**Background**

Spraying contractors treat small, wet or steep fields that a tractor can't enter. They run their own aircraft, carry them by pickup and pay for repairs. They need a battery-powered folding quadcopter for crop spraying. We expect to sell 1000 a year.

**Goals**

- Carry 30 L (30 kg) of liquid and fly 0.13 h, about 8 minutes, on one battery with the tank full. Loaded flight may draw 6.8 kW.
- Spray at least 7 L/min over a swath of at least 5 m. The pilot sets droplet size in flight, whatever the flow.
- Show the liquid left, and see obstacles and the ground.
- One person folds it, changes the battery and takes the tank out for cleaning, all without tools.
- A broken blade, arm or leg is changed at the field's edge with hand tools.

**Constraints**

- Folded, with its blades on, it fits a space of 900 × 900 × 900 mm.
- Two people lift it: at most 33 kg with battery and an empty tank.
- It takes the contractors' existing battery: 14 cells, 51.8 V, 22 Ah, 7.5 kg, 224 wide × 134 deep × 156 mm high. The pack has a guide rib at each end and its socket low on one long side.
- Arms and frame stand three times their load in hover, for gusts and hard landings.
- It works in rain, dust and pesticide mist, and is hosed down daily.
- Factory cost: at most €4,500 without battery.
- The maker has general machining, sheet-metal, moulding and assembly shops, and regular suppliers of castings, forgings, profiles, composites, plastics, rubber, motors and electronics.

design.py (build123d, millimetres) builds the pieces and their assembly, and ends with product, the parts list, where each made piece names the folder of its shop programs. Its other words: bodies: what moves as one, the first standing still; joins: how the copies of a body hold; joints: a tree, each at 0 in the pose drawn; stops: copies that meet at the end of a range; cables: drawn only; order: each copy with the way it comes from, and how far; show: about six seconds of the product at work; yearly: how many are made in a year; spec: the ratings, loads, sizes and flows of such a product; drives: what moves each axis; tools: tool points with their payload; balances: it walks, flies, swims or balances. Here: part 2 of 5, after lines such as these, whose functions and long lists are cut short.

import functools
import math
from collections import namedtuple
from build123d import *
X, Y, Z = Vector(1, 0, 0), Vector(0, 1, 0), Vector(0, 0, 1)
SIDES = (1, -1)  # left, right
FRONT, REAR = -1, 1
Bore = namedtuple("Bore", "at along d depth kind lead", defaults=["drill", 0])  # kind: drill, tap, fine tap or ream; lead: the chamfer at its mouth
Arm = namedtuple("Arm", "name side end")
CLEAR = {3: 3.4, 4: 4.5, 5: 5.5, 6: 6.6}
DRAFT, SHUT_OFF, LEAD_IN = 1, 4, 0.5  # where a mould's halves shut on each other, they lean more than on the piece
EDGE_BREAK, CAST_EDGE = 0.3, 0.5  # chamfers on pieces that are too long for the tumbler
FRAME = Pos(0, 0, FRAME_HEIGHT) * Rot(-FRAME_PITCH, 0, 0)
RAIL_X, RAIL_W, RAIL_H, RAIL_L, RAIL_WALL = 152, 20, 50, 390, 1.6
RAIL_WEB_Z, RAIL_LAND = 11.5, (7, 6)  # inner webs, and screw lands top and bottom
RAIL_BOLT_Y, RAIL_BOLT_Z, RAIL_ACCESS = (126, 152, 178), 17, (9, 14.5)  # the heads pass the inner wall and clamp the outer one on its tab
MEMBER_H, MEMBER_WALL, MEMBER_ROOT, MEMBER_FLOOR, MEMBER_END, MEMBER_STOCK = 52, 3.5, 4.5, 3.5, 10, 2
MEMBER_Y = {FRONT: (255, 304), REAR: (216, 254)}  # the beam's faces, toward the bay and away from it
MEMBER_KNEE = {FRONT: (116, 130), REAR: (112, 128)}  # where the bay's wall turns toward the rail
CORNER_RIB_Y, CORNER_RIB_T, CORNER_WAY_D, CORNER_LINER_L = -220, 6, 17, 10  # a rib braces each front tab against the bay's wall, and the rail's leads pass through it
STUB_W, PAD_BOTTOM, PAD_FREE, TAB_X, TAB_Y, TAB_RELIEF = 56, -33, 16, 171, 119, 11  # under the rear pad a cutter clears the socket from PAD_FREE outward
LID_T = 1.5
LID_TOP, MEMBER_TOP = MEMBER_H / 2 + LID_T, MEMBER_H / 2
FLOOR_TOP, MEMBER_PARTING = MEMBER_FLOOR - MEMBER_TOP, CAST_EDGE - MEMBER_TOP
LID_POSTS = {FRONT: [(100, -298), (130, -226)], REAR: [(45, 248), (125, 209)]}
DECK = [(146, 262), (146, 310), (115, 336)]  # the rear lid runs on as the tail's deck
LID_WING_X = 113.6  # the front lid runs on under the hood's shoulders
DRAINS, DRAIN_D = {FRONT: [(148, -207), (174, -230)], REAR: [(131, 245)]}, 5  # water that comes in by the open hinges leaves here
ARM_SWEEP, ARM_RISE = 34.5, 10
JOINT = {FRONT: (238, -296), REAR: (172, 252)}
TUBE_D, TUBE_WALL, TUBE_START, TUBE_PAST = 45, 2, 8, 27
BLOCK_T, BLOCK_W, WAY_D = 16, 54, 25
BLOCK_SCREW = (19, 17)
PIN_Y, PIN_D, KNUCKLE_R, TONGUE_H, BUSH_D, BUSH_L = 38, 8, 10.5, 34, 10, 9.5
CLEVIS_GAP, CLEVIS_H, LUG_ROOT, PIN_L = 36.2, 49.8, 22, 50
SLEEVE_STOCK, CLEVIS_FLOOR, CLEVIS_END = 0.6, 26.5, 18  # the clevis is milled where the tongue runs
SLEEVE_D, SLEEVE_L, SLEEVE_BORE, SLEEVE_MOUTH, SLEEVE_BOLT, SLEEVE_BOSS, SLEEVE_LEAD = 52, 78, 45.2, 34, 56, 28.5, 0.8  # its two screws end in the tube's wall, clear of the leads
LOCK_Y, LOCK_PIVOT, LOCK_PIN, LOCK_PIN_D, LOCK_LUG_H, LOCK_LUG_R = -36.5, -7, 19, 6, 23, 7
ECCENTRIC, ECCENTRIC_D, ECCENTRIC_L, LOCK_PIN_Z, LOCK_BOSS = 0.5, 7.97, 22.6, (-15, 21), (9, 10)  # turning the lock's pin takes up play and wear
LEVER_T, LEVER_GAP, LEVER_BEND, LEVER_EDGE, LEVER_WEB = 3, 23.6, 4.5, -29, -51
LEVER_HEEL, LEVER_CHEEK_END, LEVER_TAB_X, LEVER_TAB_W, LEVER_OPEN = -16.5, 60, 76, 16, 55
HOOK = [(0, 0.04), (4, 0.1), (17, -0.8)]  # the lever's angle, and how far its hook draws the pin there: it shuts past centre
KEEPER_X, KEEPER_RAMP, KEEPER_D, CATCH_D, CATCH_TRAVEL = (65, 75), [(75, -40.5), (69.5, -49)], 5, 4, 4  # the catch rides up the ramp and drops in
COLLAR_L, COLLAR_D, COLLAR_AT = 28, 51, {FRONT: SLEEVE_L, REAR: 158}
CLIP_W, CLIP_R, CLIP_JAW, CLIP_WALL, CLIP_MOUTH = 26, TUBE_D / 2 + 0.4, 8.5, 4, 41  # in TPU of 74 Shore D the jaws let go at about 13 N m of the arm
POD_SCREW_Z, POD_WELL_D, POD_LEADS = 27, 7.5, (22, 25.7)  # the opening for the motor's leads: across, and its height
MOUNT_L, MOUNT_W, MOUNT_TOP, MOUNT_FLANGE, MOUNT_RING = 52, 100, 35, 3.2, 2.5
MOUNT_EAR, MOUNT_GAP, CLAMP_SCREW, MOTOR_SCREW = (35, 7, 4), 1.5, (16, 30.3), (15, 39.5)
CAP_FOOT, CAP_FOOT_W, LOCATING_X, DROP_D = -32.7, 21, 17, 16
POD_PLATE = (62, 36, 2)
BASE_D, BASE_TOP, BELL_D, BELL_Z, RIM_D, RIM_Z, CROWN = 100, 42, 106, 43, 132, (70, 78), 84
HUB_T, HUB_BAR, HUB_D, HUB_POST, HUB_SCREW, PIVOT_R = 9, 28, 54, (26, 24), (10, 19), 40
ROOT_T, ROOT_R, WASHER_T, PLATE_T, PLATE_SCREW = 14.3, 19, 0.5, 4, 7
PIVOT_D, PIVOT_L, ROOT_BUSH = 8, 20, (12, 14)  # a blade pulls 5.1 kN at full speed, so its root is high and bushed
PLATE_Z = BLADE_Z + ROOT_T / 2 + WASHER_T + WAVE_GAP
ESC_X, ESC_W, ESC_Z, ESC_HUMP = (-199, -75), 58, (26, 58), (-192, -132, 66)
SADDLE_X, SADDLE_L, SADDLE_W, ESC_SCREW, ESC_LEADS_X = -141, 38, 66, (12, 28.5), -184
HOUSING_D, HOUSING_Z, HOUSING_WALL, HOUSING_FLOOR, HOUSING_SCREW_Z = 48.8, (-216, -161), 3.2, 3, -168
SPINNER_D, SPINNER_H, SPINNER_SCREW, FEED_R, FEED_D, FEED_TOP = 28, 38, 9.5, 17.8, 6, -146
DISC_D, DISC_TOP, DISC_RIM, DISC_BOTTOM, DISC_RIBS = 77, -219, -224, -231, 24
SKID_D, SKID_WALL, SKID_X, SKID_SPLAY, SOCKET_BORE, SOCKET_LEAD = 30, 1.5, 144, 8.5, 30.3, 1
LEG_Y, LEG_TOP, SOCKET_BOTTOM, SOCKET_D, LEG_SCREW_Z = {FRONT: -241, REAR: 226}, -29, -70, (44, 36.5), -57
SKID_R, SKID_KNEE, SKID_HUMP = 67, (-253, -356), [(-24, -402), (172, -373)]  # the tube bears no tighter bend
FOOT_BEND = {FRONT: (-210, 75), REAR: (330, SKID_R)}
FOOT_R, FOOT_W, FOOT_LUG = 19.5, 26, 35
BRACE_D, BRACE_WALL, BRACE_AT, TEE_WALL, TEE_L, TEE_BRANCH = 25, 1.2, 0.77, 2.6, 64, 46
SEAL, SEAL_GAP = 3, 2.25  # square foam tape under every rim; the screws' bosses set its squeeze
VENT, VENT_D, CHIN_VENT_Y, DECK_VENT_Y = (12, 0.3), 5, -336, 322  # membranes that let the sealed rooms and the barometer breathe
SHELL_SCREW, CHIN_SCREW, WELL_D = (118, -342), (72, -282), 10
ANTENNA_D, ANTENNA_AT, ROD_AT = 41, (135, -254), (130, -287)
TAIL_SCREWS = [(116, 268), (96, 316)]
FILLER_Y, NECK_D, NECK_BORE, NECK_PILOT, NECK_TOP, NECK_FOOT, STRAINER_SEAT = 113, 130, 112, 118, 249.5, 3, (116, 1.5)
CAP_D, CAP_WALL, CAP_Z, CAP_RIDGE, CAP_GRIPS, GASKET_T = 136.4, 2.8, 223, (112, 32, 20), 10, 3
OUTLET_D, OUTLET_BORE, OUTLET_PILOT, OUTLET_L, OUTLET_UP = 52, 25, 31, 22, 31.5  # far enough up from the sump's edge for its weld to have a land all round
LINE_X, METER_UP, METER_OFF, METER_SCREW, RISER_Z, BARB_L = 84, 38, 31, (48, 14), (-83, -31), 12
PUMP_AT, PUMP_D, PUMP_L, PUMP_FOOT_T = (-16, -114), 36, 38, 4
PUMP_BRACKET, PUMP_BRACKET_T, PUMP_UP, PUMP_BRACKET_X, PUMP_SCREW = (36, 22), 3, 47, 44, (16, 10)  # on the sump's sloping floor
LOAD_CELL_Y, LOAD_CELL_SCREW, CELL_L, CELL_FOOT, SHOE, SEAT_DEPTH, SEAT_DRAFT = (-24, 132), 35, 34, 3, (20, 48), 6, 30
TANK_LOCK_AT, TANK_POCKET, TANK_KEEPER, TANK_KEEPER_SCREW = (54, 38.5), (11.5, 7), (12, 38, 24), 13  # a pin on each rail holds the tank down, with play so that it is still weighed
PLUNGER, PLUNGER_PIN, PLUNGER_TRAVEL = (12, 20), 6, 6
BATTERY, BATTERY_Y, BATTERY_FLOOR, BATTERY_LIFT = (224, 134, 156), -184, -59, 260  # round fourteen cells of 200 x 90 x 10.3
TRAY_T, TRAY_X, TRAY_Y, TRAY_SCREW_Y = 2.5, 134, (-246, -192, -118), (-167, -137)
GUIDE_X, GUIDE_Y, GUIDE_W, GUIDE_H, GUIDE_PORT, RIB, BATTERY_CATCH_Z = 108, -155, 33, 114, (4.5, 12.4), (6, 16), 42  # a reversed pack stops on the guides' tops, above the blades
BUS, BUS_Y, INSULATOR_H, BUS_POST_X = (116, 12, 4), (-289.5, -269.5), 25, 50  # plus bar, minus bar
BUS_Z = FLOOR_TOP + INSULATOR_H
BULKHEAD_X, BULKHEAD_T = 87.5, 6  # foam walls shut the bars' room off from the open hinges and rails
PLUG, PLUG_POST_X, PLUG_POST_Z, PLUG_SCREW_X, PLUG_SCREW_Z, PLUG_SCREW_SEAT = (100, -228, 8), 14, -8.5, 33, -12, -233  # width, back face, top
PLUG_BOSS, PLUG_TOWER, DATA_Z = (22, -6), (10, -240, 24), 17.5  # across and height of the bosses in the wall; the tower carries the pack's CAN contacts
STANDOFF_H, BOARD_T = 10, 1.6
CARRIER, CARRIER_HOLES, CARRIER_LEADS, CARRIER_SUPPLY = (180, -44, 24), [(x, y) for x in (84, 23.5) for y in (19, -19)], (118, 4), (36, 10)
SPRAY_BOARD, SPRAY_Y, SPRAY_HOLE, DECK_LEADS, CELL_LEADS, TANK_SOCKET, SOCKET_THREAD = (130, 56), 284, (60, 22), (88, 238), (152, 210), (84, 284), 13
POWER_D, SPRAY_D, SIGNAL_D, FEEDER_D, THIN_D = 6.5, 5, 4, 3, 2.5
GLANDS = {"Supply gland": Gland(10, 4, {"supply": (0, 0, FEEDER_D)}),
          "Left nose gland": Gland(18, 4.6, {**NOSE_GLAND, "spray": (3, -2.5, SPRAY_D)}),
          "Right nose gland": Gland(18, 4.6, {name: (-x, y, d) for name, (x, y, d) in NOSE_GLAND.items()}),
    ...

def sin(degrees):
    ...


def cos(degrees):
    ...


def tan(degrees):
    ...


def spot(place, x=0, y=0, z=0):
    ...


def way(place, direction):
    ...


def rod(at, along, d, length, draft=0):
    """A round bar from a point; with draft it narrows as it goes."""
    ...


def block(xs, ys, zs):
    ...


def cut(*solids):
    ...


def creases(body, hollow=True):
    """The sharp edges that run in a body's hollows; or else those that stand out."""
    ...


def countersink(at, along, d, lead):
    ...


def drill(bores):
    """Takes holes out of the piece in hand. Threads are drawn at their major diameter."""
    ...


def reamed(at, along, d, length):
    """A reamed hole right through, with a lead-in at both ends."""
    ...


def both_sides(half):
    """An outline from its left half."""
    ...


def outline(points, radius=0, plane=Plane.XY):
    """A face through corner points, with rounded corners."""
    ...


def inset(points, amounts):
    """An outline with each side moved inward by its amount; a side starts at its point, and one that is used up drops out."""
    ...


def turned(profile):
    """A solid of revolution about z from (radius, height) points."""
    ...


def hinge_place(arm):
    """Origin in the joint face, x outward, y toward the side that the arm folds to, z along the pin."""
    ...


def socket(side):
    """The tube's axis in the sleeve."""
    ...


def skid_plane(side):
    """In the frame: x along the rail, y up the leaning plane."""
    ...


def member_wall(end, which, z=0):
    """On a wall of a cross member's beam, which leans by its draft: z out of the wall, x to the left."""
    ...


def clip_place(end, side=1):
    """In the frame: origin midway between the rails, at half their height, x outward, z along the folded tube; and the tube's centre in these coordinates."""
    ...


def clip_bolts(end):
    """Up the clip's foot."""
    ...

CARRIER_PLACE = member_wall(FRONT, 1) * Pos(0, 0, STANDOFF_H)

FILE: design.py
# Landing gear


def foot_centre(end):
    """The middle of a low bend, set so that its foot stands on the floor, and the way up from the floor in the skid's plane."""
    plane = FRAME * skid_plane(1)
    rise = Vector(way(plane, X).Z, way(plane, Y).Z)
    u, radius = FOOT_BEND[end]
    return Vector(u, (FOOT_R + radius * rise.length - plane.position.Z - rise.X * u) / rise.Y), rise.normalized()


@functools.cache
def skid_path():
    """Straights and bends from the front socket to the rear one: (start, end) and (centre, signed radius), in turn."""
    bends = [(Vector(LEG_Y[FRONT] - SKID_R, SOCKET_BOTTOM - 6), -SKID_R), (Vector(*SKID_KNEE), SKID_R), (foot_centre(FRONT)[0], FOOT_BEND[FRONT][1]),
             *((Vector(*c), -SKID_R) for c in SKID_HUMP), (foot_centre(REAR)[0], FOOT_BEND[REAR][1]), (Vector(LEG_Y[REAR] + SKID_R, SOCKET_BOTTOM - 6), -SKID_R)]
    straights = [(Vector(LEG_Y[FRONT], LEG_TOP), Vector(LEG_Y[FRONT], SOCKET_BOTTOM - 6))]
    for (a, ra), (b, rb) in zip(bends, bends[1:]):
        heading = (b - a).normalized().rotate(Axis.Z, -math.degrees(math.asin((rb - ra) / (b - a).length)))
        straights.append((a - Z.cross(heading) * ra, b - Z.cross(heading) * rb))
    straights.append((Vector(LEG_Y[REAR], SOCKET_BOTTOM - 6), Vector(LEG_Y[REAR], LEG_TOP)))
    return straights, bends


def brace_point():
    """On the rear leg, in the skid's plane, and the leg's direction."""
    low, high = skid_path()[0][-2]
    return high + (low - high) * BRACE_AT, (high - low).normalized()


def tee_place(side):
    """In the frame: origin where the brace meets the leg, x up the leg, y toward the other leg."""
    at, along = brace_point()
    plane = skid_plane(side)
    up = way(plane, along)
    return Location(Plane(spot(plane, *at), up, up.cross(X * -side)))


def make_skid():
    straights, _ = skid_path()
    with BuildPart() as skid:
        with BuildLine() as path:
            for k, (start, end) in enumerate(straights):
                Line(start, end)
                if k + 1 < len(straights):
                    TangentArc(end, straights[k + 1][0], tangent=end - start)
        with BuildSketch(Plane(origin=straights[0][0], z_dir=-Y)):
            Circle(SKID_D / 2)
            Circle(SKID_D / 2 - SKID_WALL, mode=Mode.SUBTRACT)
        sweep(path=path.line)
        chamfer([edge for end in skid.faces().filter_by(Plane.XZ) for edge in end.outer_wire().edges()], LEAD_IN)
        drill(skid_bores())
    return skid.part


def skid_bores():
    w = (LEG_SCREW_Z) / cos(SKID_SPLAY)
    return [Bore((LEG_Y[end] - SKID_D / 2, w, 0), X, 5.2, SKID_D + 1) for end in (FRONT, REAR)]


def foot_place(side, end):
    """In the frame: z along the tube, y up."""
    centre, up = foot_centre(end)
    return skid_plane(side) * Location(Plane(centre - up * FOOT_BEND[end][1], -Z, Z.cross(-up)))


FOOT_SCREW = (9.5, 24)


def foot_outside():
    with BuildPart() as foot:
        with BuildSketch():
            Circle(FOOT_R)
            with Locations((0, FOOT_LUG / 2)):
                RectangleRounded(2 * FOOT_SCREW[0], FOOT_LUG, 5)
        extrude(amount=FOOT_W / 2, both=True)
        add(Solid.make_sphere(FOOT_LUG + 0.5), mode=Mode.INTERSECT)
    return foot.part


def foot_moulding():
    r, half = SKID_D / 2, FOOT_W / 2
    with BuildPart() as foot:
        add(foot_outside())
        cut(turned([(0, -half), (r + 1.5, -half), (r + 0.05, -2), (r + 0.05, 2), (r + 1.5, half), (0, half)]), block((-0.8, 0.8), (0, 40), (-half, half)))
    return foot.part


def foot_bores():
    return [Bore((FOOT_SCREW[0], FOOT_SCREW[1], 0), -X, CLEAR[4], 2 * FOOT_SCREW[0] + 1)]


def make_foot():
    with BuildPart() as foot:
        add(foot_moulding())
        drill(foot_bores())
    return foot.part


def brace_way():
    """The brace's direction in the tee."""
    return way(tee_place(1).inverse(), -X)


TEE_BOLT, TEE_SEAT, TEE_GAP, BRACE_START = 31, 16, 0.3, 18


def tee_outside():
    with BuildPart() as tee:
        add([rod((-TEE_L / 2, 0, 0), X, SKID_D + 2 * TEE_WALL, TEE_L), rod((0, 0, 0), brace_way(), BRACE_D + 2 * TEE_WALL, TEE_BRANCH), rod(brace_way() * TEE_BOLT, Z, 12.5, TEE_SEAT, 3)])
        for at, out in ((X * TEE_L / 2, X), (X * -TEE_L / 2, -X), (brace_way() * TEE_BRANCH, brace_way())):
            split(bisect_by=Plane(origin=at - out * 0.1, z_dir=out + Z * tan(SHUT_OFF)), keep=Keep.BOTTOM)
        split(bisect_by=Plane.XY.offset(TEE_GAP))
    return tee.part


def make_tee_a():
    with BuildPart() as tee:
        add(tee_outside())
        cut(rod((-TEE_L, 0, 0), X, SKID_D, 2 * TEE_L), rod((0, 0, 0), brace_way(), BRACE_D, 2 * TEE_BRANCH), rod(brace_way() * TEE_BOLT, Z, CLEAR[5], 20))
    return tee.part


def make_tee_b():
    with BuildPart() as tee:
        add(make_tee_a().mirror(Plane.XY))
    return tee.part


def brace_half():
    return tee_place(1).position.X - BRACE_START


def brace_bores():
    return [Bore((s * (brace_half() + BRACE_START - TEE_BOLT), 0, BRACE_D / 2), -Z, 5.2, BRACE_D + 1) for s in SIDES]


def make_brace():
    with BuildPart() as brace:
        with BuildSketch(Plane.YZ):
            Circle(BRACE_D / 2)
            Circle(BRACE_D / 2 - BRACE_WALL, mode=Mode.SUBTRACT)
        extrude(amount=brace_half(), both=True)
        drill(brace_bores())
    return brace.part


# Frame


def rail_section():
    land_w, land_h = RAIL_LAND
    inner = RAIL_W - 2 * RAIL_WALL
    with BuildSketch() as section:
        RectangleRounded(RAIL_W, RAIL_H, 1.5)
        RectangleRounded(inner, 2 * RAIL_WEB_Z - 1.4, 1, mode=Mode.SUBTRACT)
        for s in SIDES:
            low, high, land = RAIL_WEB_Z + 0.7, RAIL_H / 2 - RAIL_WALL, RAIL_H / 2 - land_h
            add(outline(both_sides([(inner / 2, s * low), (inner / 2, s * high), (land_w / 2, s * high), (land_w / 2, s * land)]), 0.6), mode=Mode.SUBTRACT)
    return section.sketch


def load_cell_screws():
    return [y + s * LOAD_CELL_SCREW for y in LOAD_CELL_Y for s in SIDES]


def keeper_screws():
    return [TANK_LOCK_AT[0] + s * TANK_KEEPER_SCREW for s in SIDES]


def rail_bores(side):
    face, joints = RAIL_W / 2, [(s * y, k * RAIL_BOLT_Z) for s in SIDES for k in SIDES for y in RAIL_BOLT_Y]
    bolts = [Bore((side * face, y, z), X * -side, CLEAR[5], RAIL_WALL + 1) for y, z in joints] + [Bore((-side * face, y, z), X * side, *RAIL_ACCESS) for y, z in joints]
    clips = [Bore(spot(clip_place(end)[0], face, v), -X, CLEAR[4], RAIL_W + 1) for end in (FRONT, REAR) for v in clip_bolts(end)]
    top = [Bore((0, y, RAIL_H / 2), -Z, 4, RAIL_LAND[1] + 1, "tap") for y in load_cell_screws() + keeper_screws()]
    return bolts + clips + top + [Bore((0, y, -RAIL_H / 2), Z, 4, RAIL_LAND[1] + 1, "tap") for y in TRAY_SCREW_Y]


def make_rail(side):
    with BuildPart() as rail:
        extrude(Plane.XZ * rail_section(), amount=RAIL_L / 2, both=True)
        drill(rail_bores(side))
    return rail.part


def make_rail_left():
    return make_rail(1)


def make_rail_right():
    return make_rail(-1)


def tank_keeper_bores():
    thick, _, high = TANK_KEEPER
    return [Bore((thick / 2, 0, TANK_LOCK_AT[1] - RAIL_H / 2), -X, PLUNGER[0], thick + 1, "fine tap")] + [Bore((0, s * TANK_KEEPER_SCREW, high), -Z, CLEAR[4], high + 1) for s in SIDES]


def make_tank_keeper():
    """Carries a tank lock on the rail."""
    with BuildPart() as keeper:
        Box(*TANK_KEEPER, align=(Align.CENTER, Align.CENTER, Align.MIN))
        drill(tank_keeper_bores())
    return keeper.part


def pad(end):
    """The left end face of a cross member, where the hinge block sits: x out of it, z up."""
    along = Vector(cos(ARM_SWEEP), end * sin(ARM_SWEEP))
    return Location(Plane(Vector(*JOINT[end]) - along * BLOCK_T, along, Z))


def member_plan(end, stock, bevel=0):
    """The left half at floor level, from the beam's outer wall round the hinge pad to the bay's wall. bevel: of the pad's corners."""
    near, far = MEMBER_Y[end]
    along = way(pad(end), X)
    lock, fold = (spot(pad(end), stock - bevel, s * end * STUB_W / 2) for s in SIDES)
    face = [spot(pad(end), stock, s * end * (STUB_W / 2 - bevel)) for s in SIDES if bevel]
    heel, root = lock + along * ((end * far - lock.Y) / along.Y), fold + along * ((TAB_X - fold.X) / along.X)
    rail_end = end * (RAIL_L / 2 + 0.5)
    return [(p.X, p.Y) for p in (heel, lock, *face, fold, root)] + [(TAB_X, rail_end), (MEMBER_KNEE[end][1], rail_end), (MEMBER_KNEE[end][0], end * near)]


def lid_screws(end):
    at = spot(pad(end), -MEMBER_END / 2)
    return both_sides(LID_POSTS[end] + [(at.X, at.Y)])


def leg_axis(end, side=1):
    """The socket's mouth, and the way into it."""
    plane = skid_plane(side)
    return spot(plane, LEG_Y[end], SOCKET_BOTTOM), way(plane, Y)


def cast_wall(plan):
    """A plan raised from the parting to a member's height, with draft, and with its edges broken in the die."""
    base = Pos(0, 0, MEMBER_PARTING) * plan
    with BuildPart() as wall:
        extrude(base, amount=MEMBER_TOP - MEMBER_PARTING)
        draft(wall.faces().filter_by(Plane.XY, reverse=True), Plane.XY.offset(MEMBER_PARTING), DRAFT)
        chamfer(wall.edges().group_by(Axis.Z)[-1], CAST_EDGE)
        extrude(-base, amount=CAST_EDGE, taper=45)
    return wall.part


def member_rooms(end, corners):
    """The openings in a member's top. In front, the corner ribs part a pocket from each end."""
    with BuildSketch(Plane.XY.offset(MEMBER_TOP)) as rooms:
        add(outline(corners))
        if end == FRONT:
            with Locations((0, CORNER_RIB_Y)):
                Rectangle(4 * TAB_X, CORNER_RIB_T, mode=Mode.SUBTRACT)
        fillet(vertices(), 3.5)
    return rooms.sketch


@functools.cache
def member_casting(end):
    """As cast: open on top, with stock on the pads and tabs and a cored hole in each leg socket."""
    plan, lean = both_sides(member_plan(end, MEMBER_STOCK)), MEMBER_H * tan(DRAFT)
    thin, root = MEMBER_WALL + lean, MEMBER_ROOT + lean
    walls = [thin, MEMBER_END + MEMBER_STOCK, thin, root, root, thin]
    walls += [thin] + walls[::-1] + [thin]
    rail_out, rail_end = RAIL_X + RAIL_W / 2, RAIL_L / 2
    with BuildPart() as room:
        extrude(member_rooms(end, inset(plan, walls)), amount=MEMBER_FLOOR - MEMBER_H, taper=DRAFT)
        fillet(room.edges().group_by(Axis.Z)[0], 1.6)
        cut(*(rod((x, y, FLOOR_TOP), Z, 10.6, MEMBER_H, DRAFT) for x, y in both_sides(LID_POSTS[end])))
        if end == FRONT:
            cut(*(rod((s * x, y, FLOOR_TOP), Z, 13, 4, 5) for s in SIDES for x, y in (CHIN_SCREW, ROD_AT)))
            cut(*(rod((s * PLUG_SCREW_X, -MEMBER_Y[FRONT][0] - 4, FLOOR_TOP), Z, 9, PLUG_SCREW_Z + 4.5 - FLOOR_TOP, DRAFT) for s in SIDES))
    with BuildPart() as casting:
        add(cast_wall(outline(both_sides(member_plan(end, MEMBER_STOCK, MEMBER_STOCK + CAST_EDGE)), 2)))
        for s in SIDES:
            tab = [(TAB_X - 0.3, rail_end + 4), (TAB_X - 0.3, TAB_Y), (rail_out - MEMBER_STOCK, TAB_Y), (rail_out - MEMBER_STOCK, rail_end - TAB_RELIEF), (rail_out + 0.5, rail_end - TAB_RELIEF + 2), (rail_out + 0.5, rail_end + 4)]
            add(cast_wall(outline([(s * x, end * y) for x, y in tab], 2)))
            mouth, up = leg_axis(end, s)
            top, lip = Plane((mouth.X - s * 3, mouth.Y, MEMBER_PARTING)), Plane(mouth, Y.cross(up), up)
            rings = [(SOCKET_D[1] / 2 - CAST_EDGE, lip), (SOCKET_D[1] / 2, lip.offset(CAST_EDGE)), (SOCKET_D[0] / 2, top)]
            loft([Face(Wire.make_circle(*ring)) for ring in rings], ruled=True)
            seat = mouth + up * ((LEG_SCREW_Z - mouth.Z) / up.Z)
            rib = [(seat.X + a * 7, seat.Y + b * LEG_RIB) for a, b in ((1, 1), (-1, 1), (-1, -1), (1, -1))]
            rib = extrude(outline(rib, 2, Plane.XY.offset(MEMBER_PARTING)), amount=LEG_SCREW_Z - 6 - MEMBER_PARTING, taper=DRAFT, mode=Mode.PRIVATE)
            add(rib.chamfer(CAST_EDGE, None, rib.edges().group_by(Axis.Z)[0]))
            cut(rod((mouth.X - s * 3, mouth.Y, mouth.Z - 4), Z, 22, LEG_TOP - SOCKET_BOTTOM, 2))
            notch = [(s * RAIL_X + a * w, z) for a, w, z in ((1, 9.4, MEMBER_TOP + 1), (-1, 9.4, MEMBER_TOP + 1), (-1, 8.7, -RAIL_WEB_Z), (1, 8.7, -RAIL_WEB_Z))]
            cut(extrude(outline(notch, 0, Plane.XZ.offset(-end * (rail_end + 3.5))), amount=4.5, both=True, mode=Mode.PRIVATE))
        cut(room.part)
        if end == FRONT:
            cut(lid_seal_room(SEAL_GAP, 4))
    return casting.part


def lid_seal_room(deep, grow=0):
    """Under the lid, on the wall behind the busbars."""
    reach, y = BULKHEAD_X + BULKHEAD_T, member_wall(FRONT, 0, MEMBER_TOP).position.Y - MEMBER_WALL / 2
    return block((-reach, reach), (y - SEAL / 2 - grow, y + SEAL / 2 + grow), (MEMBER_TOP - deep, MEMBER_TOP + grow))


def make_lid_seal():
    return joined(lid_seal_room(SEAL))


LEG_RIB = 22.6  # half the length between the flats for the leg's bolt
HOSE_HOLE, GROMMET_D = (98, 236), 18
BUS_POSTS = [(s * BUS_POST_X, y) for s in SIDES for y in BUS_Y]
BUS_TOP = BUS_Z + BUS[2]
LUG_T, LUG_BARREL, LUG_REACH = 2, 6.8, 20.5
SUPPLY_LEADS = [(-CARRIER_SUPPLY[0], CARRIER_SUPPLY[1]), CARRIER_SUPPLY, (0, DATA_Z)]  # plus, minus, data


def leg_bolt(end, side):
    """The seat of the bolt through a leg socket, on the front; and the length between the seats."""
    mouth, up = leg_axis(end, side)
    half = LEG_RIB + (LEG_SCREW_Z + 5 - MEMBER_PARTING) * tan(DRAFT)
    return mouth + up * ((LEG_SCREW_Z - mouth.Z) / up.Z) - Y * half, 2 * half


def block_screws():
    return [(a * BLOCK_SCREW[0], b * BLOCK_SCREW[1]) for a in SIDES for b in SIDES]


def member_bores(end):
    bores = [Bore((x, y, MEMBER_TOP), -Z, 4, 11.5, "tap") for x, y in lid_screws(end)]
    for s in SIDES:
        face = hinge_place(Arm("", s, end)) * Pos(-BLOCK_T)
        bores += [Bore(face.position, way(face, -X), WAY_D, MEMBER_END + 2)] + [Bore(spot(face, 0, y, z), way(face, -X), 5, MEMBER_END + 2, "tap") for y, z in block_screws()]
        bores += [Bore((s * (TAB_X - 0.2 - (z - MEMBER_PARTING) * tan(DRAFT)), end * y, z), X * -s, 5, 10, "tap", LEAD_IN) for y in RAIL_BOLT_Y for z in (RAIL_BOLT_Z, -RAIL_BOLT_Z)]
        at, length = leg_bolt(end, s)
        bores += [Bore(at, Y, 5.2, length + 1)] + [Bore((s * x, y, -MEMBER_TOP), Z, DRAIN_D, MEMBER_FLOOR + 1) for x, y in DRAINS[end]]
    if end == REAR:
        return bores + [Bore((s * HOSE_HOLE[0], HOSE_HOLE[1], -MEMBER_TOP), Z, GROMMET_D, MEMBER_FLOOR + 1) for s in SIDES]
    bores += [Bore((x, y, -MEMBER_TOP), Z, CLEAR[6], MEMBER_FLOOR + 1) for x, y in BUS_POSTS] + [Bore(member_wall(FRONT, 0, DATA_Z).position, -Y, 7, 6)]
    bores += [Bore(spot(member_wall(FRONT, 1, z), x), way(CARRIER_PLACE, -Z), GLANDS["Supply gland"].hole, 6) for x, z in SUPPLY_LEADS]
    bores += [Bore(spot(CARRIER_PLACE, x, y, -STANDOFF_H), way(CARRIER_PLACE, -Z), 3, 6, "tap") for x, y in both_sides(CARRIER_HOLES)]
    for s in SIDES:
        bores += [Bore((s * CHIN_SCREW[0], CHIN_SCREW[1], -MEMBER_TOP), Z, 4, 9, "tap"), Bore((s * ROD_AT[0], ROD_AT[1], -MEMBER_TOP), Z, 8, 9, "tap")]
        bores.append(Bore((s * RAIL_X, CORNER_RIB_Y + CORNER_RIB_T / 2 + 1, 0), -Y, CORNER_WAY_D, CORNER_RIB_T + 2))
        bores.append(Bore(spot(member_wall(FRONT, 1, CARRIER_LEADS[1]), s * CARRIER_LEADS[0]), way(CARRIER_PLACE, -Z), GLANDS["Left nose gland"].hole, 6))
        bores += [Bore(spot(member_wall(FRONT, 0, PLUG_BOSS[1]), s * PLUG_POST_X), -Y, PLUG_BOSS[0], 6), Bore(spot(member_wall(FRONT, 0, PLUG_SCREW_Z), s * PLUG_SCREW_X), -Y, 4, 10, "tap")]
    return bores


def milled_edges(end, z):
    """The level edges that milling leaves on the left pad and tab, each from start to end. Under the rear pad the leg's socket takes up most of one."""
    reach = STUB_W / 2 + 2
    across = (PAD_FREE if end == REAR and z < 0 else -reach, reach)
    return [spot(pad(end), 0, y, z) for y in across], [Vector(RAIL_X + RAIL_W / 2, end * y, z) for y in (TAB_Y - 2, RAIL_L / 2 - TAB_RELIEF + 3)]


def make_member(end):
    rail_out = RAIL_X + RAIL_W / 2
    with BuildPart() as member:
        add(member_casting(end))
        beyond = pad(end) * block((0, 20), (-45, 45), (PAD_BOTTOM, 30))
        cut(beyond, beyond.mirror(Plane.YZ))
        for s in SIDES:
            mouth, up = leg_axis(end, s)
            cut(block((s * rail_out, s * (rail_out - 5)), (end * (TAB_Y - 2), end * (RAIL_L / 2 - 2)), (-30, 30)), rod(mouth - up, up, SOCKET_BORE, LEG_TOP - SOCKET_BOTTOM + 1))
            cut(countersink(mouth, up, SOCKET_BORE, SOCKET_LEAD))
        diamond = [(CAST_EDGE * cos(a), CAST_EDGE * sin(a)) for a in range(0, 360, 90)]
        bevels = [Solid.extrude(outline(diamond, plane=Plane(a, Z, b - a)), b - a) for s in SIDES for a, b in milled_edges(end, s * MEMBER_TOP)]
        cut(*bevels, *(bevel.mirror(Plane.YZ) for bevel in bevels))
        drill(member_bores(end))
    return member.part


def make_front_member():
    return make_member(FRONT)


def make_rear_member():
    return make_member(REAR)


def lid_outline(end):
    half = member_plan(end, -0.5)
    if end == REAR:
        half = DECK[:0:-1] + [(DECK[0][0], DECK[0][1] + 8)] + half[1:]
    else:
        half[-2:] = [(LID_WING_X, y) for _, y in half[-2:]]
    plan = both_sides(half)
    return outline(inset(plan, [0.9] * len(plan)), 2)


def spray_holes():
    return [(a * SPRAY_HOLE[0], b * SPRAY_HOLE[1]) for a in SIDES for b in SIDES]


def lid_blank(end):
    with BuildPart() as lid:
        extrude(lid_outline(end), amount=LID_T)
        with Locations(lid_screws(end)):
            Hole(CLEAR[4] / 2)
        if end == REAR:
            with Locations(both_sides(TAIL_SCREWS)):
                Hole(CLEAR[3] / 2)
            with Locations([(x, SPRAY_Y + y) for x, y in spray_holes()]):
                Hole(CLEAR[3] / 2)
            for at, d in ((DECK_LEADS, GLANDS["Left deck gland"].hole), (CELL_LEADS, GLANDS["Cell gland"].hole), (TANK_SOCKET, SOCKET_THREAD + 0.2)):
                with Locations(both_sides([at])):
                    Hole(d / 2)
            with Locations((0, DECK_VENT_Y)):
                Hole(VENT_D / 2)
    return lid.part


def make_lid(end):
    with BuildPart() as lid:
        add(lid_blank(end))
        chamfer([edge for face in lid.faces().filter_by(Plane.XY) for edge in face.outer_wire().edges()], EDGE_BREAK)
    return lid.part


def make_front_lid():
    return make_lid(FRONT)


def make_tail_deck():
    return make_lid(REAR)


def guide_screws():
    return [(s * (GUIDE_X + GUIDE_PORT[0]), GUIDE_Y + k * GUIDE_PORT[1]) for s in SIDES for k in SIDES]


def tray_floor():
    """The flat part between the bends."""
    (tip, front, back), edge = TRAY_Y, TRAY_X - TRAY_T
    with BuildSketch() as floor:
        add(outline(both_sides([(96, tip), (112, front), (edge, front), (edge, back)])))
        fillet(vertices().filter_by(lambda v: abs(v.X) < edge - 1), 4)
        with Locations((0, -204), (0, -146)):
            with GridLocations(62, 0, 3, 1):
                RectangleRounded(50, 40, 8, mode=Mode.SUBTRACT)
        with Locations(guide_screws()):
            Circle(CLEAR[4] / 2, mode=Mode.SUBTRACT)
    return floor.sketch


TRAY_EDGE, TRAY_Z, TRAY_FLANGE_Z = RAIL_X + RAIL_W / 2 - 1, BATTERY_FLOOR - TRAY_T, -RAIL_H / 2 - TRAY_T


def make_battery_tray():
    """It hangs under the rails by two flanges."""
    _, front, back = TRAY_Y
    with BuildPart() as tray:
        extrude(Pos(0, 0, TRAY_Z) * tray_floor(), amount=TRAY_T)
        with BuildSketch(Plane.XZ.offset(-back)):
            with BuildLine():
                FilletPolyline((TRAY_X - 2 * TRAY_T, TRAY_Z + TRAY_T / 2), (TRAY_X + TRAY_T / 2, TRAY_Z + TRAY_T / 2), (TRAY_X + TRAY_T / 2, TRAY_FLANGE_Z + TRAY_T / 2),
                               (TRAY_EDGE, TRAY_FLANGE_Z + TRAY_T / 2), radius=1.5 * TRAY_T)
            trace(line_width=TRAY_T)
            mirror(about=Plane.YZ)
        extrude(amount=back - front, dir=-Y)
        chamfer(creases(tray.part, hollow=False).filter_by(lambda edge: edge.length > TRAY_T + EDGE_BREAK and not edge.is_closed), EDGE_BREAK)
        drill([Bore((s * RAIL_X, y, TRAY_FLANGE_Z), Z, CLEAR[4], TRAY_T + 1) for s in SIDES for y in TRAY_SCREW_Y])
    return tray.part


GUIDE_BACK = (RIB[0] + 0.4, RIB[0] + 3.4)


def guide_section():
    """Origin on the floor of the recess in the battery's side."""
    half = GUIDE_W / 2
    with BuildSketch() as section:
        add(outline([(0.4, -half), (GUIDE_BACK[1], -half), (GUIDE_BACK[1], half), (0.4, half)], 1.5))
        add(outline([(-1, -RIB[1] / 2 - 0.3), (GUIDE_BACK[0], -RIB[1] / 2 - 0.3), (GUIDE_BACK[0], RIB[1] / 2 + 0.3), (-1, RIB[1] / 2 + 0.3)], 0.5), mode=Mode.SUBTRACT)
    return section.sketch


def guide_bores():
    return [Bore((GUIDE_PORT[0], s * GUIDE_PORT[1], 0), Z, 4, 12, "tap") for s in SIDES] + [Bore((GUIDE_BACK[1], 0, BATTERY_CATCH_Z - BATTERY_FLOOR), -X, 8, 4, "fine tap")]


def make_battery_guide():
    with BuildPart() as guide:
        extrude(guide_section(), amount=GUIDE_H)
        drill(guide_bores())
    return guide.part


def make_busbar():
    with BuildPart() as bar:
        with BuildSketch():
            RectangleRounded(BUS[0], BUS[1], 2)
        extrude(amount=BUS[2])
        with Locations((BUS_POST_X, 0), (-BUS_POST_X, 0), (PLUG_POST_X, 0)):
            Hole(CLEAR[6] / 2)
    return bar.part


def bulkhead_corners():
    """Across the front member's room, in the frame's y and z, and 0.6 larger all round."""
    lean = MEMBER_H * tan(DRAFT)
    near, far = (-y + s * (MEMBER_WALL + lean - 0.6) for y, s in zip(MEMBER_Y[FRONT], (-1, 1)))
    return [(far + lean, FLOOR_TOP - 0.6), (near - lean, FLOOR_TOP - 0.6), (near, MEMBER_TOP + 0.6), (far, MEMBER_TOP + 0.6)]


def make_bulkhead():
    """A slot grips each bar's two leads."""
    with BuildPart() as bulkhead:
        with BuildSketch():
            add(outline(bulkhead_corners(), 2))
            with Locations([(y, BUS_TOP + LUG_T) for y in BUS_Y]):
                SlotCenterToCenter(LUG_BARREL, POWER_D, rotation=90, mode=Mode.SUBTRACT)
        extrude(amount=BULKHEAD_T)
    return bulkhead.part


def clip_profile(end):
    """A sprung jaw on a hollow post; x outward from the frame's middle."""
    (x, v), foot, top = clip_place(end)[1], RAIL_X + RAIL_W / 2, RAIL_H / 2
    if end == REAR:
        post = [(foot, -top), (foot + 21, -top), (foot + 23, v - 48), (x - 22, v - 14), (x - 12, v + 24), (foot + 26, v + 6), (foot, v - 58)]
        windows = [[(foot + 4, -top + 4), (foot + 17, -top + 4), (foot + 19, v - 52), (foot + 4, v - 59)], [(foot + 6, v - 54), (foot + 21, v - 46), (x - 30, v - 13), (x - 28, v + 11), (foot + 29, v + 2)]]
    else:
        post = [(foot, top), (foot, -top), (x - 22, v - 14), (x - 20, v + 17), (foot + 20, top)]
        windows = [[(foot + 4, top - 4), (foot + 4, -top + 2), (foot + 12, -top - 6), (foot + 38, -top + 12), (foot + 18, top - 4)], [(foot + 16, -top - 9), (x - 30, v + 1), (x - 27, v + 20), (foot + 41, -top + 8)]]
    with BuildSketch() as profile:
        add(outline(post, 2))
        with Locations((x, v)):
            Circle(CLIP_R + CLIP_JAW)
            Circle(CLIP_R, mode=Mode.SUBTRACT)
        lip = math.sqrt(CLIP_R**2 - (CLIP_MOUTH / 2) ** 2)
        add(outline([(x, v - CLIP_MOUTH / 2), (x + lip + 1, v - CLIP_MOUTH / 2), (x + 40, v - 40), (x + 40, v + 40), (x + lip + 1, v + CLIP_MOUTH / 2), (x, v + CLIP_MOUTH / 2)]), mode=Mode.SUBTRACT)
        for window in windows:
            add(outline(window, 2), mode=Mode.SUBTRACT)
    return profile.sketch


def clip_moulding(end):
    with BuildPart() as clip:
        extrude(clip_profile(end), amount=CLIP_W / 2, both=True)
    return clip.part


def clip_bores(end):
    return [Bore((RAIL_X + RAIL_W / 2, v, 0), X, CLEAR[4], CLIP_WALL + 1) for v in clip_bolts(end)]


def make_clip(end):
    with BuildPart() as clip:
        add(clip_moulding(end))
        drill(clip_bores(end))
    return clip.part


def make_upper_clip():
    return make_clip(REAR)


def make_lower_clip():
    return make_clip(FRONT)

# Hinge and lock


def block_section():
    half = BLOCK_W / 2
    with BuildSketch() as section:
        add(outline([(0, LOCK_Y), (0, PIN_Y), (-KNUCKLE_R * sin(35), PIN_Y + KNUCKLE_R * cos(35)), (-BLOCK_T, PIN_Y + 1.5), (-BLOCK_T, -half), (2 * LOCK_PIVOT, -half - 2), (2 * LOCK_PIVOT, LOCK_Y)]))
        with Locations((0, PIN_Y)):
            Circle(KNUCKLE_R)
        with Locations((LOCK_PIVOT, LOCK_Y)):
            Circle(LOCK_LUG_R)
    return section.sketch


def block_bores():
    screws = [Bore((0, y, z), -X, CLEAR[5], BLOCK_T + 1, lead=2.95) for y, z in block_screws()]  # their countersunk heads centre the block
    return screws + [Bore((0, 0, 0), -X, WAY_D, BLOCK_T + 1)] + reamed((0, PIN_Y, TONGUE_H / 2), -Z, BUSH_D, TONGUE_H) + reamed((LOCK_PIVOT, LOCK_Y, LOCK_LUG_H / 2), -Z, LOCK_PIN_D, LOCK_LUG_H)


def make_hinge_block():
    half = BLOCK_W / 2
    with BuildPart() as part:
        extrude(block_section(), amount=half, both=True)
        for s in SIDES:
            cut(block((-20, 20), (half, 60), (s * TONGUE_H / 2, s * 30)), block((-20, 20), (-half, -60), (s * LOCK_LUG_H / 2, s * 30)))
        drill(block_bores())
    return part.part


@functools.cache
def sleeve_body(side):
    """Solid: without the seat, the cables' mouth and the clevis's milled faces."""
    tube, axis = socket(side), way(socket(side), X)
    with BuildSketch() as lug:
        add(outline([(LUG_ROOT, 0), (LUG_ROOT, 16), (KNUCKLE_R * cos(20), PIN_Y + KNUCKLE_R * sin(20)), (0, PIN_Y), (0, 0)]))
        with Locations((0, PIN_Y)):
            Circle(KNUCKLE_R)
    with BuildSketch() as lock:
        add(outline([(LOCK_PIN + a * LOCK_LUG_R, y) for a, y in ((1, 0), (1, LOCK_Y), (-1, LOCK_Y), (-1, 0))]))
        with Locations((LOCK_PIN, LOCK_Y)):
            Circle(LOCK_LUG_R)
    with BuildPart() as sleeve:
        add(rod(axis * -8, axis, SLEEVE_D, SLEEVE_L + 8))
        split(bisect_by=Plane.YZ)
        for s in SIDES:
            extrude(Pos(0, 0, s * CLEVIS_H / 2) * lug.sketch, amount=(CLEVIS_H - CLEVIS_GAP) / 2 + SLEEVE_STOCK, dir=Z * -s)
            add(rod(spot(tube, SLEEVE_BOLT, 0, s * (SLEEVE_BOSS - 4.5)), way(tube, Z * s), 13.5, 4.5, 14))
        extrude(lock.sketch, amount=LOCK_LUG_H / 2, both=True)
        add(rod((LOCK_PIN, LOCK_Y, 0), -Y, *LOCK_BOSS))
        extrude(outline([(KEEPER_X[0], 0), (KEEPER_X[1], 0), *KEEPER_RAMP, (KEEPER_X[0], KEEPER_RAMP[1][1])], plane=Plane.XY.offset(side * 5)), amount=20, dir=Z * -side)
    return sleeve.part


def sleeve_seat(side, stock=0):
    axis = way(socket(side), X)
    return rod(axis * (TUBE_START + stock), axis, SLEEVE_BORE - 2 * stock, SLEEVE_L)


def sleeve_bores(side):
    tube = socket(side)
    pins = reamed((0, PIN_Y, CLEVIS_H / 2), -Z, PIN_D, CLEVIS_H) + reamed((LOCK_PIN, LOCK_Y + ECCENTRIC, LOCK_LUG_H / 2), -Z, round(ECCENTRIC_D), LOCK_LUG_H)
    screws = [Bore(spot(tube, SLEEVE_BOLT, 0, s * SLEEVE_BOSS), way(tube, Z * -s), 5, 7, "tap") for s in SIDES]
    return pins + screws + [Bore((LOCK_PIN, LOCK_Y - LOCK_BOSS[1], 0), Y, 4, 8, "tap"), Bore((KEEPER_X[1], LOCK_Y, 0), -X, KEEPER_D, 6)]


def make_sleeve(side):
    with BuildPart() as sleeve:
        add(sleeve_body(side))
        cut(sleeve_seat(side), rod((-5, 0, 0), X, SLEEVE_MOUTH, TUBE_START + 12))
        cut(socket(side) * countersink((SLEEVE_L, 0, 0), -X, SLEEVE_BORE, SLEEVE_LEAD))
        with BuildSketch(Plane.YZ.offset(CLEVIS_END)):
            with Locations((CLEVIS_FLOOR, 0)):
                RectangleRounded(40, CLEVIS_GAP, 4, align=(Align.MIN, Align.CENTER))
        extrude(amount=-40, mode=Mode.SUBTRACT)
        drill(sleeve_bores(side))
    return sleeve.part


def make_sleeve_left():
    return make_sleeve(1)


def make_sleeve_right():
    return make_sleeve(-1)


def lock_pin_bores():
    """For the rod that turns it."""
    return [Bore((LOCK_PIN_D / 2, -ECCENTRIC, LOCK_PIN_Z[1] - 3.2), -X, 2.5, LOCK_PIN_D + 1)]


def make_lock_pin():
    """An eccentric: its body lies in the sleeve's lug, where a set screw holds it, and the lever hooks behind its ends."""
    low, high = LOCK_PIN_Z
    with BuildPart() as pin:
        with Locations((0, -ECCENTRIC, (low + high) / 2)):
            Cylinder(LOCK_PIN_D / 2, high - low)
        chamfer(pin.edges().filter_by(GeomType.CIRCLE), 0.5)
        Cylinder(ECCENTRIC_D / 2, ECCENTRIC_L)
        drill(lock_pin_bores())
    return pin.part


def lever_cheek():
    """The flat part of a cheek, with the hook whose cam draws the sleeve's pin home."""
    root, reach, r, play = LEVER_WEB + LEVER_BEND, LOCK_PIN - LOCK_PIVOT, LOCK_PIN_D / 2, 0.3
    pivot, inner = Vector(LOCK_PIVOT, LOCK_Y), reach - r - play
    with BuildSketch() as slot:
        with BuildLine():
            cam = ThreePointArc(*(pivot + Vector(cos(angle), sin(angle)) * (reach + r - draw) for angle, draw in HOOK))
            back = CenterArc(pivot, inner, 0, 22)
            SagittaArc(cam @ 0, back @ 0, r + play / 2)
            Line(cam @ 1, back @ 1)
        make_face()
    with BuildSketch() as cheek:
        add(outline([(LEVER_HEEL, root), (LEVER_CHEEK_END, root), (LEVER_CHEEK_END, LOCK_Y), (LEVER_CHEEK_END - 10, LEVER_EDGE), (LEVER_HEEL + 4.5, LEVER_EDGE), (LEVER_HEEL, LOCK_Y + 3)]))
        add(slot.sketch, mode=Mode.SUBTRACT)
    return cheek.sketch


def lever_bores():
    high = LEVER_GAP + 2 * LEVER_T
    return [Bore((LEVER_TAB_X + LEVER_T, LOCK_Y, 0), -X, 8, LEVER_T + 1, "fine tap"), Bore((LOCK_PIVOT, LOCK_Y, high / 2), -Z, LOCK_PIN_D + 0.1, high + 1, lead=LEAD_IN)]


def make_lock_lever():
    root, flat, outer = LEVER_WEB + LEVER_BEND, LEVER_GAP / 2 - LEVER_BEND, LEVER_BEND + LEVER_T
    with BuildPart() as lever:
        with BuildSketch(Plane.YZ.offset(LEVER_HEEL)):
            with Locations((root, 0)):
                SlotCenterToCenter(2 * flat, 2 * outer, rotation=90)
                SlotCenterToCenter(2 * flat, 2 * LEVER_BEND, rotation=90, mode=Mode.SUBTRACT)
                Rectangle(20, 60, align=(Align.MAX, Align.CENTER), mode=Mode.INTERSECT)
        extrude(amount=LEVER_CHEEK_END - LEVER_HEEL)
        for s in SIDES:
            extrude(Pos(0, 0, s * LEVER_GAP / 2) * lever_cheek(), amount=LEVER_T, dir=Z * s)
        with BuildSketch():
            with Locations((LEVER_TAB_X - LEVER_BEND, root)):
                Circle(outer)
                Circle(LEVER_BEND, mode=Mode.SUBTRACT)
                Rectangle(10, 10, align=(Align.MIN, Align.MAX), mode=Mode.INTERSECT)
            with Locations((LEVER_CHEEK_END, LEVER_WEB)):
                Rectangle(LEVER_TAB_X - LEVER_BEND - LEVER_CHEEK_END, LEVER_T, align=(Align.MIN, Align.MAX))
            with Locations((LEVER_TAB_X, root)):
                Rectangle(LEVER_T, LEVER_EDGE - root, align=Align.MIN)
        extrude(amount=LEVER_TAB_W / 2, both=True)
        drill(lever_bores())
    return lever.part


def make_tube_collar():
    with BuildPart() as collar:
        with BuildSketch(Plane.YZ):
            Circle(COLLAR_D / 2)
            Circle(TUBE_D / 2, mode=Mode.SUBTRACT)
        extrude(amount=COLLAR_L)
    return collar.part


# Motor mount, controller saddle and propeller hub. Their sections lie across the tube: y and z of the pod.


def mount_section():
    reach, ear, _ = MOUNT_EAR
    under, edge, gap = MOUNT_TOP - MOUNT_FLANGE, MOUNT_W / 2, MOUNT_GAP / 2
    half = [(edge - 2.5, MOUNT_TOP), (edge, MOUNT_TOP - 2.5), (edge, POD_SCREW_Z - 4), (edge - 5.5, POD_SCREW_Z - 4), (edge - 5.5, under), (17.5, under), (17.5, 16), (22, gap + ear), (reach, gap + ear), (reach, gap)]
    with BuildSketch() as section:
        Circle(TUBE_D / 2 + MOUNT_RING)
        add(outline(both_sides(half), 0.6))
        add(outline([(15, under), (-15, under), (-15, 20.6), (0, 27), (15, 20.6)], 0.6), mode=Mode.SUBTRACT)
        Circle(TUBE_D / 2, mode=Mode.SUBTRACT)
        with Locations((0, gap)):
            Rectangle(120, 40, align=(Align.CENTER, Align.MAX), mode=Mode.SUBTRACT)
    return section.sketch


def square(size):
    return [(a * size[0], b * size[1]) for a in SIDES for b in SIDES]


def mount_bores():
    clamps = [Bore((x, y, MOUNT_GAP / 2), Z, 4, MOUNT_EAR[1] + 1, "tap") for x, y in square(CLAMP_SCREW)]
    motor = [Bore((x, y, MOUNT_TOP), -Z, CLEAR[5], MOUNT_FLANGE + 1) for x, y in square(MOTOR_SCREW)]
    return clamps + motor + [Bore((0, s * MOUNT_W / 2, POD_SCREW_Z), Y * -s, 3, 6.5, "tap") for s in SIDES]


def make_motor_mount():
    with BuildPart() as mount:
        extrude(Plane.YZ * mount_section(), amount=MOUNT_L / 2, both=True)
        drill(mount_bores())
    return mount.part


def cap_section():
    reach, _, ear = MOUNT_EAR
    gap = MOUNT_GAP / 2
    with BuildSketch() as section:
        Circle(TUBE_D / 2 + MOUNT_RING)
        add(outline(both_sides([(reach, -gap), (reach, -gap - ear), (CAP_FOOT_W / 2, -gap - ear), (CAP_FOOT_W / 2, CAP_FOOT)]), 0.6))
        Circle(TUBE_D / 2, mode=Mode.SUBTRACT)
        with Locations((0, -gap)):
            Rectangle(120, 40, align=(Align.CENTER, Align.MIN), mode=Mode.SUBTRACT)
    return section.sketch


def cap_bores():
    clamps = [Bore((x, y, -MOUNT_GAP / 2), -Z, CLEAR[4], MOUNT_EAR[2] + 1) for x, y in square(CLAMP_SCREW)]
    return clamps + [Bore((0, 0, CAP_FOOT), Z, DROP_D, 13)] + [Bore((s * LOCATING_X, 0, CAP_FOOT), Z, 5, 12, "tap") for s in SIDES]


def make_mount_cap():
    with BuildPart() as cap:
        extrude(Plane.YZ * cap_section(), amount=MOUNT_L / 2, both=True)
        drill(cap_bores())
    return cap.part


def make_pod_plate():
    with BuildPart() as plate:
        with BuildSketch():
            RectangleRounded(POD_PLATE[0], POD_PLATE[1], 6)
        extrude(amount=POD_PLATE[2])
        with GridLocations(2 * LOCATING_X, 0, 2, 1):
            Hole(CLEAR[5] / 2)
        Hole(2)  # drain
    return plate.part


SADDLE_T, SADDLE_SLIT, SADDLE_EARS, SADDLE_SCREW = 2.8, 2, (4.5, -6.5, -32.5), (10, -28.6)  # head's side, tapped side, bottom


def saddle_section():
    head, tapped, bottom = SADDLE_EARS
    top = ESC_Z[0]
    with BuildSketch() as section:
        Circle(TUBE_D / 2 + MOUNT_RING - 0.3)
        add(outline(both_sides([(SADDLE_W / 2, top), (SADDLE_W / 2, top - SADDLE_T), (15, top - SADDLE_T), (15, 15)]), 0.6))
        add(outline([(head, -20), (head, bottom), (tapped, bottom), (tapped, -20)], 0.6))
        Circle(TUBE_D / 2, mode=Mode.SUBTRACT)
    return section.sketch


def saddle_bores():
    (head, tapped, _), (x, z) = SADDLE_EARS, SADDLE_SCREW
    pinch = [b for s in SIDES for b in (Bore((s * x, head, z), -Y, CLEAR[3], head - 0.5), Bore((s * x, tapped, z), Y, 3, -tapped - 0.5, "tap"))]
    return pinch + [Bore((x, y, ESC_Z[0]), -Z, CLEAR[3], 4) for x, y in square(ESC_SCREW)]


def make_controller_saddle():
    with BuildPart() as saddle:
        extrude(Plane.YZ * saddle_section(), amount=SADDLE_L / 2, both=True)
        cut(block((-SADDLE_L, SADDLE_L), (-SADDLE_SLIT / 2, SADDLE_SLIT / 2), (SADDLE_EARS[2], 0)))
        drill(saddle_bores())
    return saddle.part


HUB_FLANGE, HUB_SPIGOT, HUB_HIGH = 5, (20, 3), PLATE_Z - CROWN


def hub_plans():
    """Flange, bar and post, seen from above."""
    with BuildSketch() as flange:
        SlotCenterToCenter(2 * PIVOT_R, HUB_BAR)
        Circle(HUB_D / 2)
        fillet(vertices().filter_by(lambda v: abs(v.X) < HUB_D / 2 - 1 and abs(v.Y) > 1), 11)
    with BuildSketch() as bar:
        SlotCenterToCenter(2 * PIVOT_R, HUB_BAR)
    with BuildSketch() as post:
        RectangleRounded(*HUB_POST, 4)
    return flange.sketch, bar.sketch, post.sketch


def hub_bores():
    return ([Bore((x, y, HUB_FLANGE), -Z, CLEAR[4], HUB_FLANGE + 1) for x, y in square(HUB_SCREW)] + [Bore((s * PIVOT_R, 0, HUB_T), -Z, 6, HUB_T + 1, "tap") for s in SIDES]
            + [Bore((s * PLATE_SCREW, 0, HUB_HIGH), -Z, 4, 10, "tap") for s in SIDES])


def make_propeller_hub():
    with BuildPart() as hub:
        for plan, height in zip(hub_plans(), (HUB_FLANGE, HUB_T, HUB_HIGH)):
            extrude(plan, amount=height)
        cut(rod((0, 0, 0), Z, *HUB_SPIGOT))
        drill(hub_bores())
    return hub.part


def plate_bores():
    return [Bore((s * x, 0, PLATE_T), -Z, d, PLATE_T + 1, lead=lead) for s in SIDES for x, d, lead in ((PIVOT_R, PIVOT_D + 0.1, LEAD_IN), (PLATE_SCREW, CLEAR[4], 0))]


def make_hub_plate():
    with BuildPart() as plate:
        with BuildSketch():
            SlotCenterToCenter(2 * PIVOT_R, HUB_BAR)
        extrude(amount=PLATE_T)
        drill(plate_bores())
    return plate.part


# Atomiser and plumbing

HOUSING_SHAFT_D = 8
HOUSING_DRAIN_D, HOUSING_DRAIN_ANGLE = 3, 150  # beside the feed tube, on the low side: water that runs down the stalk leaves here


def housing_bores():
    bottom = HOUSING_Z[0]
    floor = [Bore((0, s * SPINNER_SCREW, bottom), Z, CLEAR[3], HOUSING_FLOOR + 1) for s in SIDES] + [Bore((-FEED_R, 0, bottom), Z, FEED_D + 0.05, HOUSING_FLOOR + 1)]
    floor += [Bore((FEED_R * cos(HOUSING_DRAIN_ANGLE), FEED_R * sin(HOUSING_DRAIN_ANGLE), bottom), Z, HOUSING_DRAIN_D, HOUSING_FLOOR + 1)]
    return floor + [Bore((0, s * HOUSING_D / 2, HOUSING_SCREW_Z), Y * -s, 3, HOUSING_WALL + 1, "tap") for s in SIDES]


def make_atomiser_housing():
    (bottom, top), r = HOUSING_Z, HOUSING_D / 2
    inner, floor = r - HOUSING_WALL, bottom + HOUSING_FLOOR
    with BuildPart() as housing:
        add(turned([(HOUSING_SHAFT_D / 2, bottom), (r - 1, bottom), (r, bottom + 1), (r, top - 0.6), (r - 0.6, top), (inner, top), (inner, floor), (HOUSING_SHAFT_D / 2, floor)]))
        drill(housing_bores())
    return housing.part


def make_feed_tube():
    with BuildPart() as tube:
        with BuildSketch(Plane.XY.offset(DISC_TOP - 1)):
            Circle(FEED_D / 2)
            Circle(FEED_D / 2 - 0.5, mode=Mode.SUBTRACT)
        extrude(amount=FEED_TOP - DISC_TOP + 1)
    return tube.part


SPINDLE_D, SPINDLE_FLAT, DISC_T = 5, 2, 2.5
SPINDLE_END = DISC_BOTTOM + DISC_T


def make_atomiser_disc():
    r, rim = DISC_D / 2, DISC_RIM
    with BuildPart() as disc:
        add(turned([(1.7, DISC_BOTTOM), (14, DISC_BOTTOM), (r - 0.05, rim), (r, rim + DISC_T), (13.5, SPINDLE_END), (5.2, SPINDLE_END), (5, DISC_TOP), (1.7, DISC_TOP)]))
        with BuildSketch(Plane.XY.offset(DISC_TOP)):
            with PolarLocations(r - 7.3, DISC_RIBS):
                Rectangle(13.6, 1.3)
        ribs = extrude(amount=-9, taper=-DRAFT, mode=Mode.PRIVATE)
        add(ribs & turned([(13, DISC_BOTTOM + 1), (r, rim + 1), (r, DISC_TOP), (13, DISC_TOP)]))
        extrude(spindle_section(0.04), amount=DISC_TOP - SPINDLE_END, taper=-0.6, mode=Mode.SUBTRACT)
    return disc.part


def spindle_section(play=0):
    """The end of the atomiser motor's shaft, with its flat."""
    with BuildSketch(Plane.XY.offset(SPINDLE_END)) as section:
        Circle((SPINDLE_D + play) / 2)
        with Locations((SPINDLE_FLAT + play / 2, 0)):
            Rectangle(5, 10, align=(Align.MIN, Align.CENTER), mode=Mode.SUBTRACT)
    return section.sketch


OUTLET_GASKET, OUTLET_SKIRT, OUTLET_EYE, TEE_STEM, TEE_FLANGE = (48, 34, 4), 19, 42, 16, 3
TEE_SEAT_Z = OUTLET_L + 0.8 * OUTLET_GASKET[2]
OUTLET_FLOOR = TEE_SEAT_Z + TEE_FLANGE


def outlet_outside():
    mouth = OUTLET_FLOOR - OUTLET_SKIRT
    with BuildPart() as cap:
        add(rod((0, 0, mouth), Z, OUTLET_D + 2 * CAP_WALL + 0.6, OUTLET_SKIRT + CAP_WALL, DRAFT))
        fillet(cap.edges().sort_by(Axis.Z)[-1], 2.5)
        with BuildSketch(Plane.XY.offset(mouth)):
            with PolarLocations(OUTLET_D / 2 + CAP_WALL + 0.5, 12):
                RectangleRounded(5, 2.6, 0.8)
        extrude(amount=OUTLET_SKIRT, taper=DRAFT)
    return cap.part


def make_outlet_cap():
    """A ring nut: the tee and its hoses stay still while it is undone to drain the tank and clean the strainer."""
    with BuildPart() as cap:
        add(outlet_outside())
        cut(rod((0, 0, OUTLET_FLOOR - OUTLET_SKIRT), Z, OUTLET_D, OUTLET_SKIRT), rod((0, 0, OUTLET_L), Z, OUTLET_EYE, 10))
    return cap.part


def ring(outer, inner, height):
    with BuildPart() as part:
        with BuildSketch():
            Circle(outer / 2)
            Circle(inner / 2, mode=Mode.SUBTRACT)
        extrude(amount=height)
    return part.part


def make_outlet_gasket():
    return ring(*OUTLET_GASKET)


CAP_GASKET = (NECK_D + 0.2, NECK_BORE, GASKET_T)


def make_cap_gasket():
    return ring(*CAP_GASKET)


PUMP_CHEEK_X, RIVET_HEAD = LINE_X - PUMP_FOOT_T / 2, 1


def pump_screws():
    """On the sump's slope: away from the tank, and up."""
    return [(PUMP_SCREW[0], PUMP_UP + s * PUMP_SCREW[1]) for s in SIDES]


def make_pump_bracket():
    """A channel on the sump's slope, whose cheeks carry the pumps' feet."""
    (wide, high), t, web = PUMP_BRACKET, PUMP_BRACKET_T, RIVET_HEAD + PUMP_BRACKET_T / 2
    with BuildPart() as bracket:
        with BuildSketch(Plane.XY.offset(PUMP_UP)):
            with BuildLine():
                FilletPolyline(*both_sides([(PUMP_CHEEK_X - t / 2, RIVET_HEAD + high), (PUMP_CHEEK_X - t / 2, web)]), radius=1.5 * t)
            trace(line_width=t)
        extrude(amount=wide / 2, both=True)
        drill([Bore((x, RIVET_HEAD, PUMP_UP + z), Y, CLEAR[4], t + 1) for x, z in square((PUMP_BRACKET_X, PUMP_SCREW[1]))])
        drill([Bore((s * PUMP_CHEEK_X, y, z), X * -s, CLEAR[4], t + 1) for s in SIDES for y, z in pump_screws()])
    return bracket.part
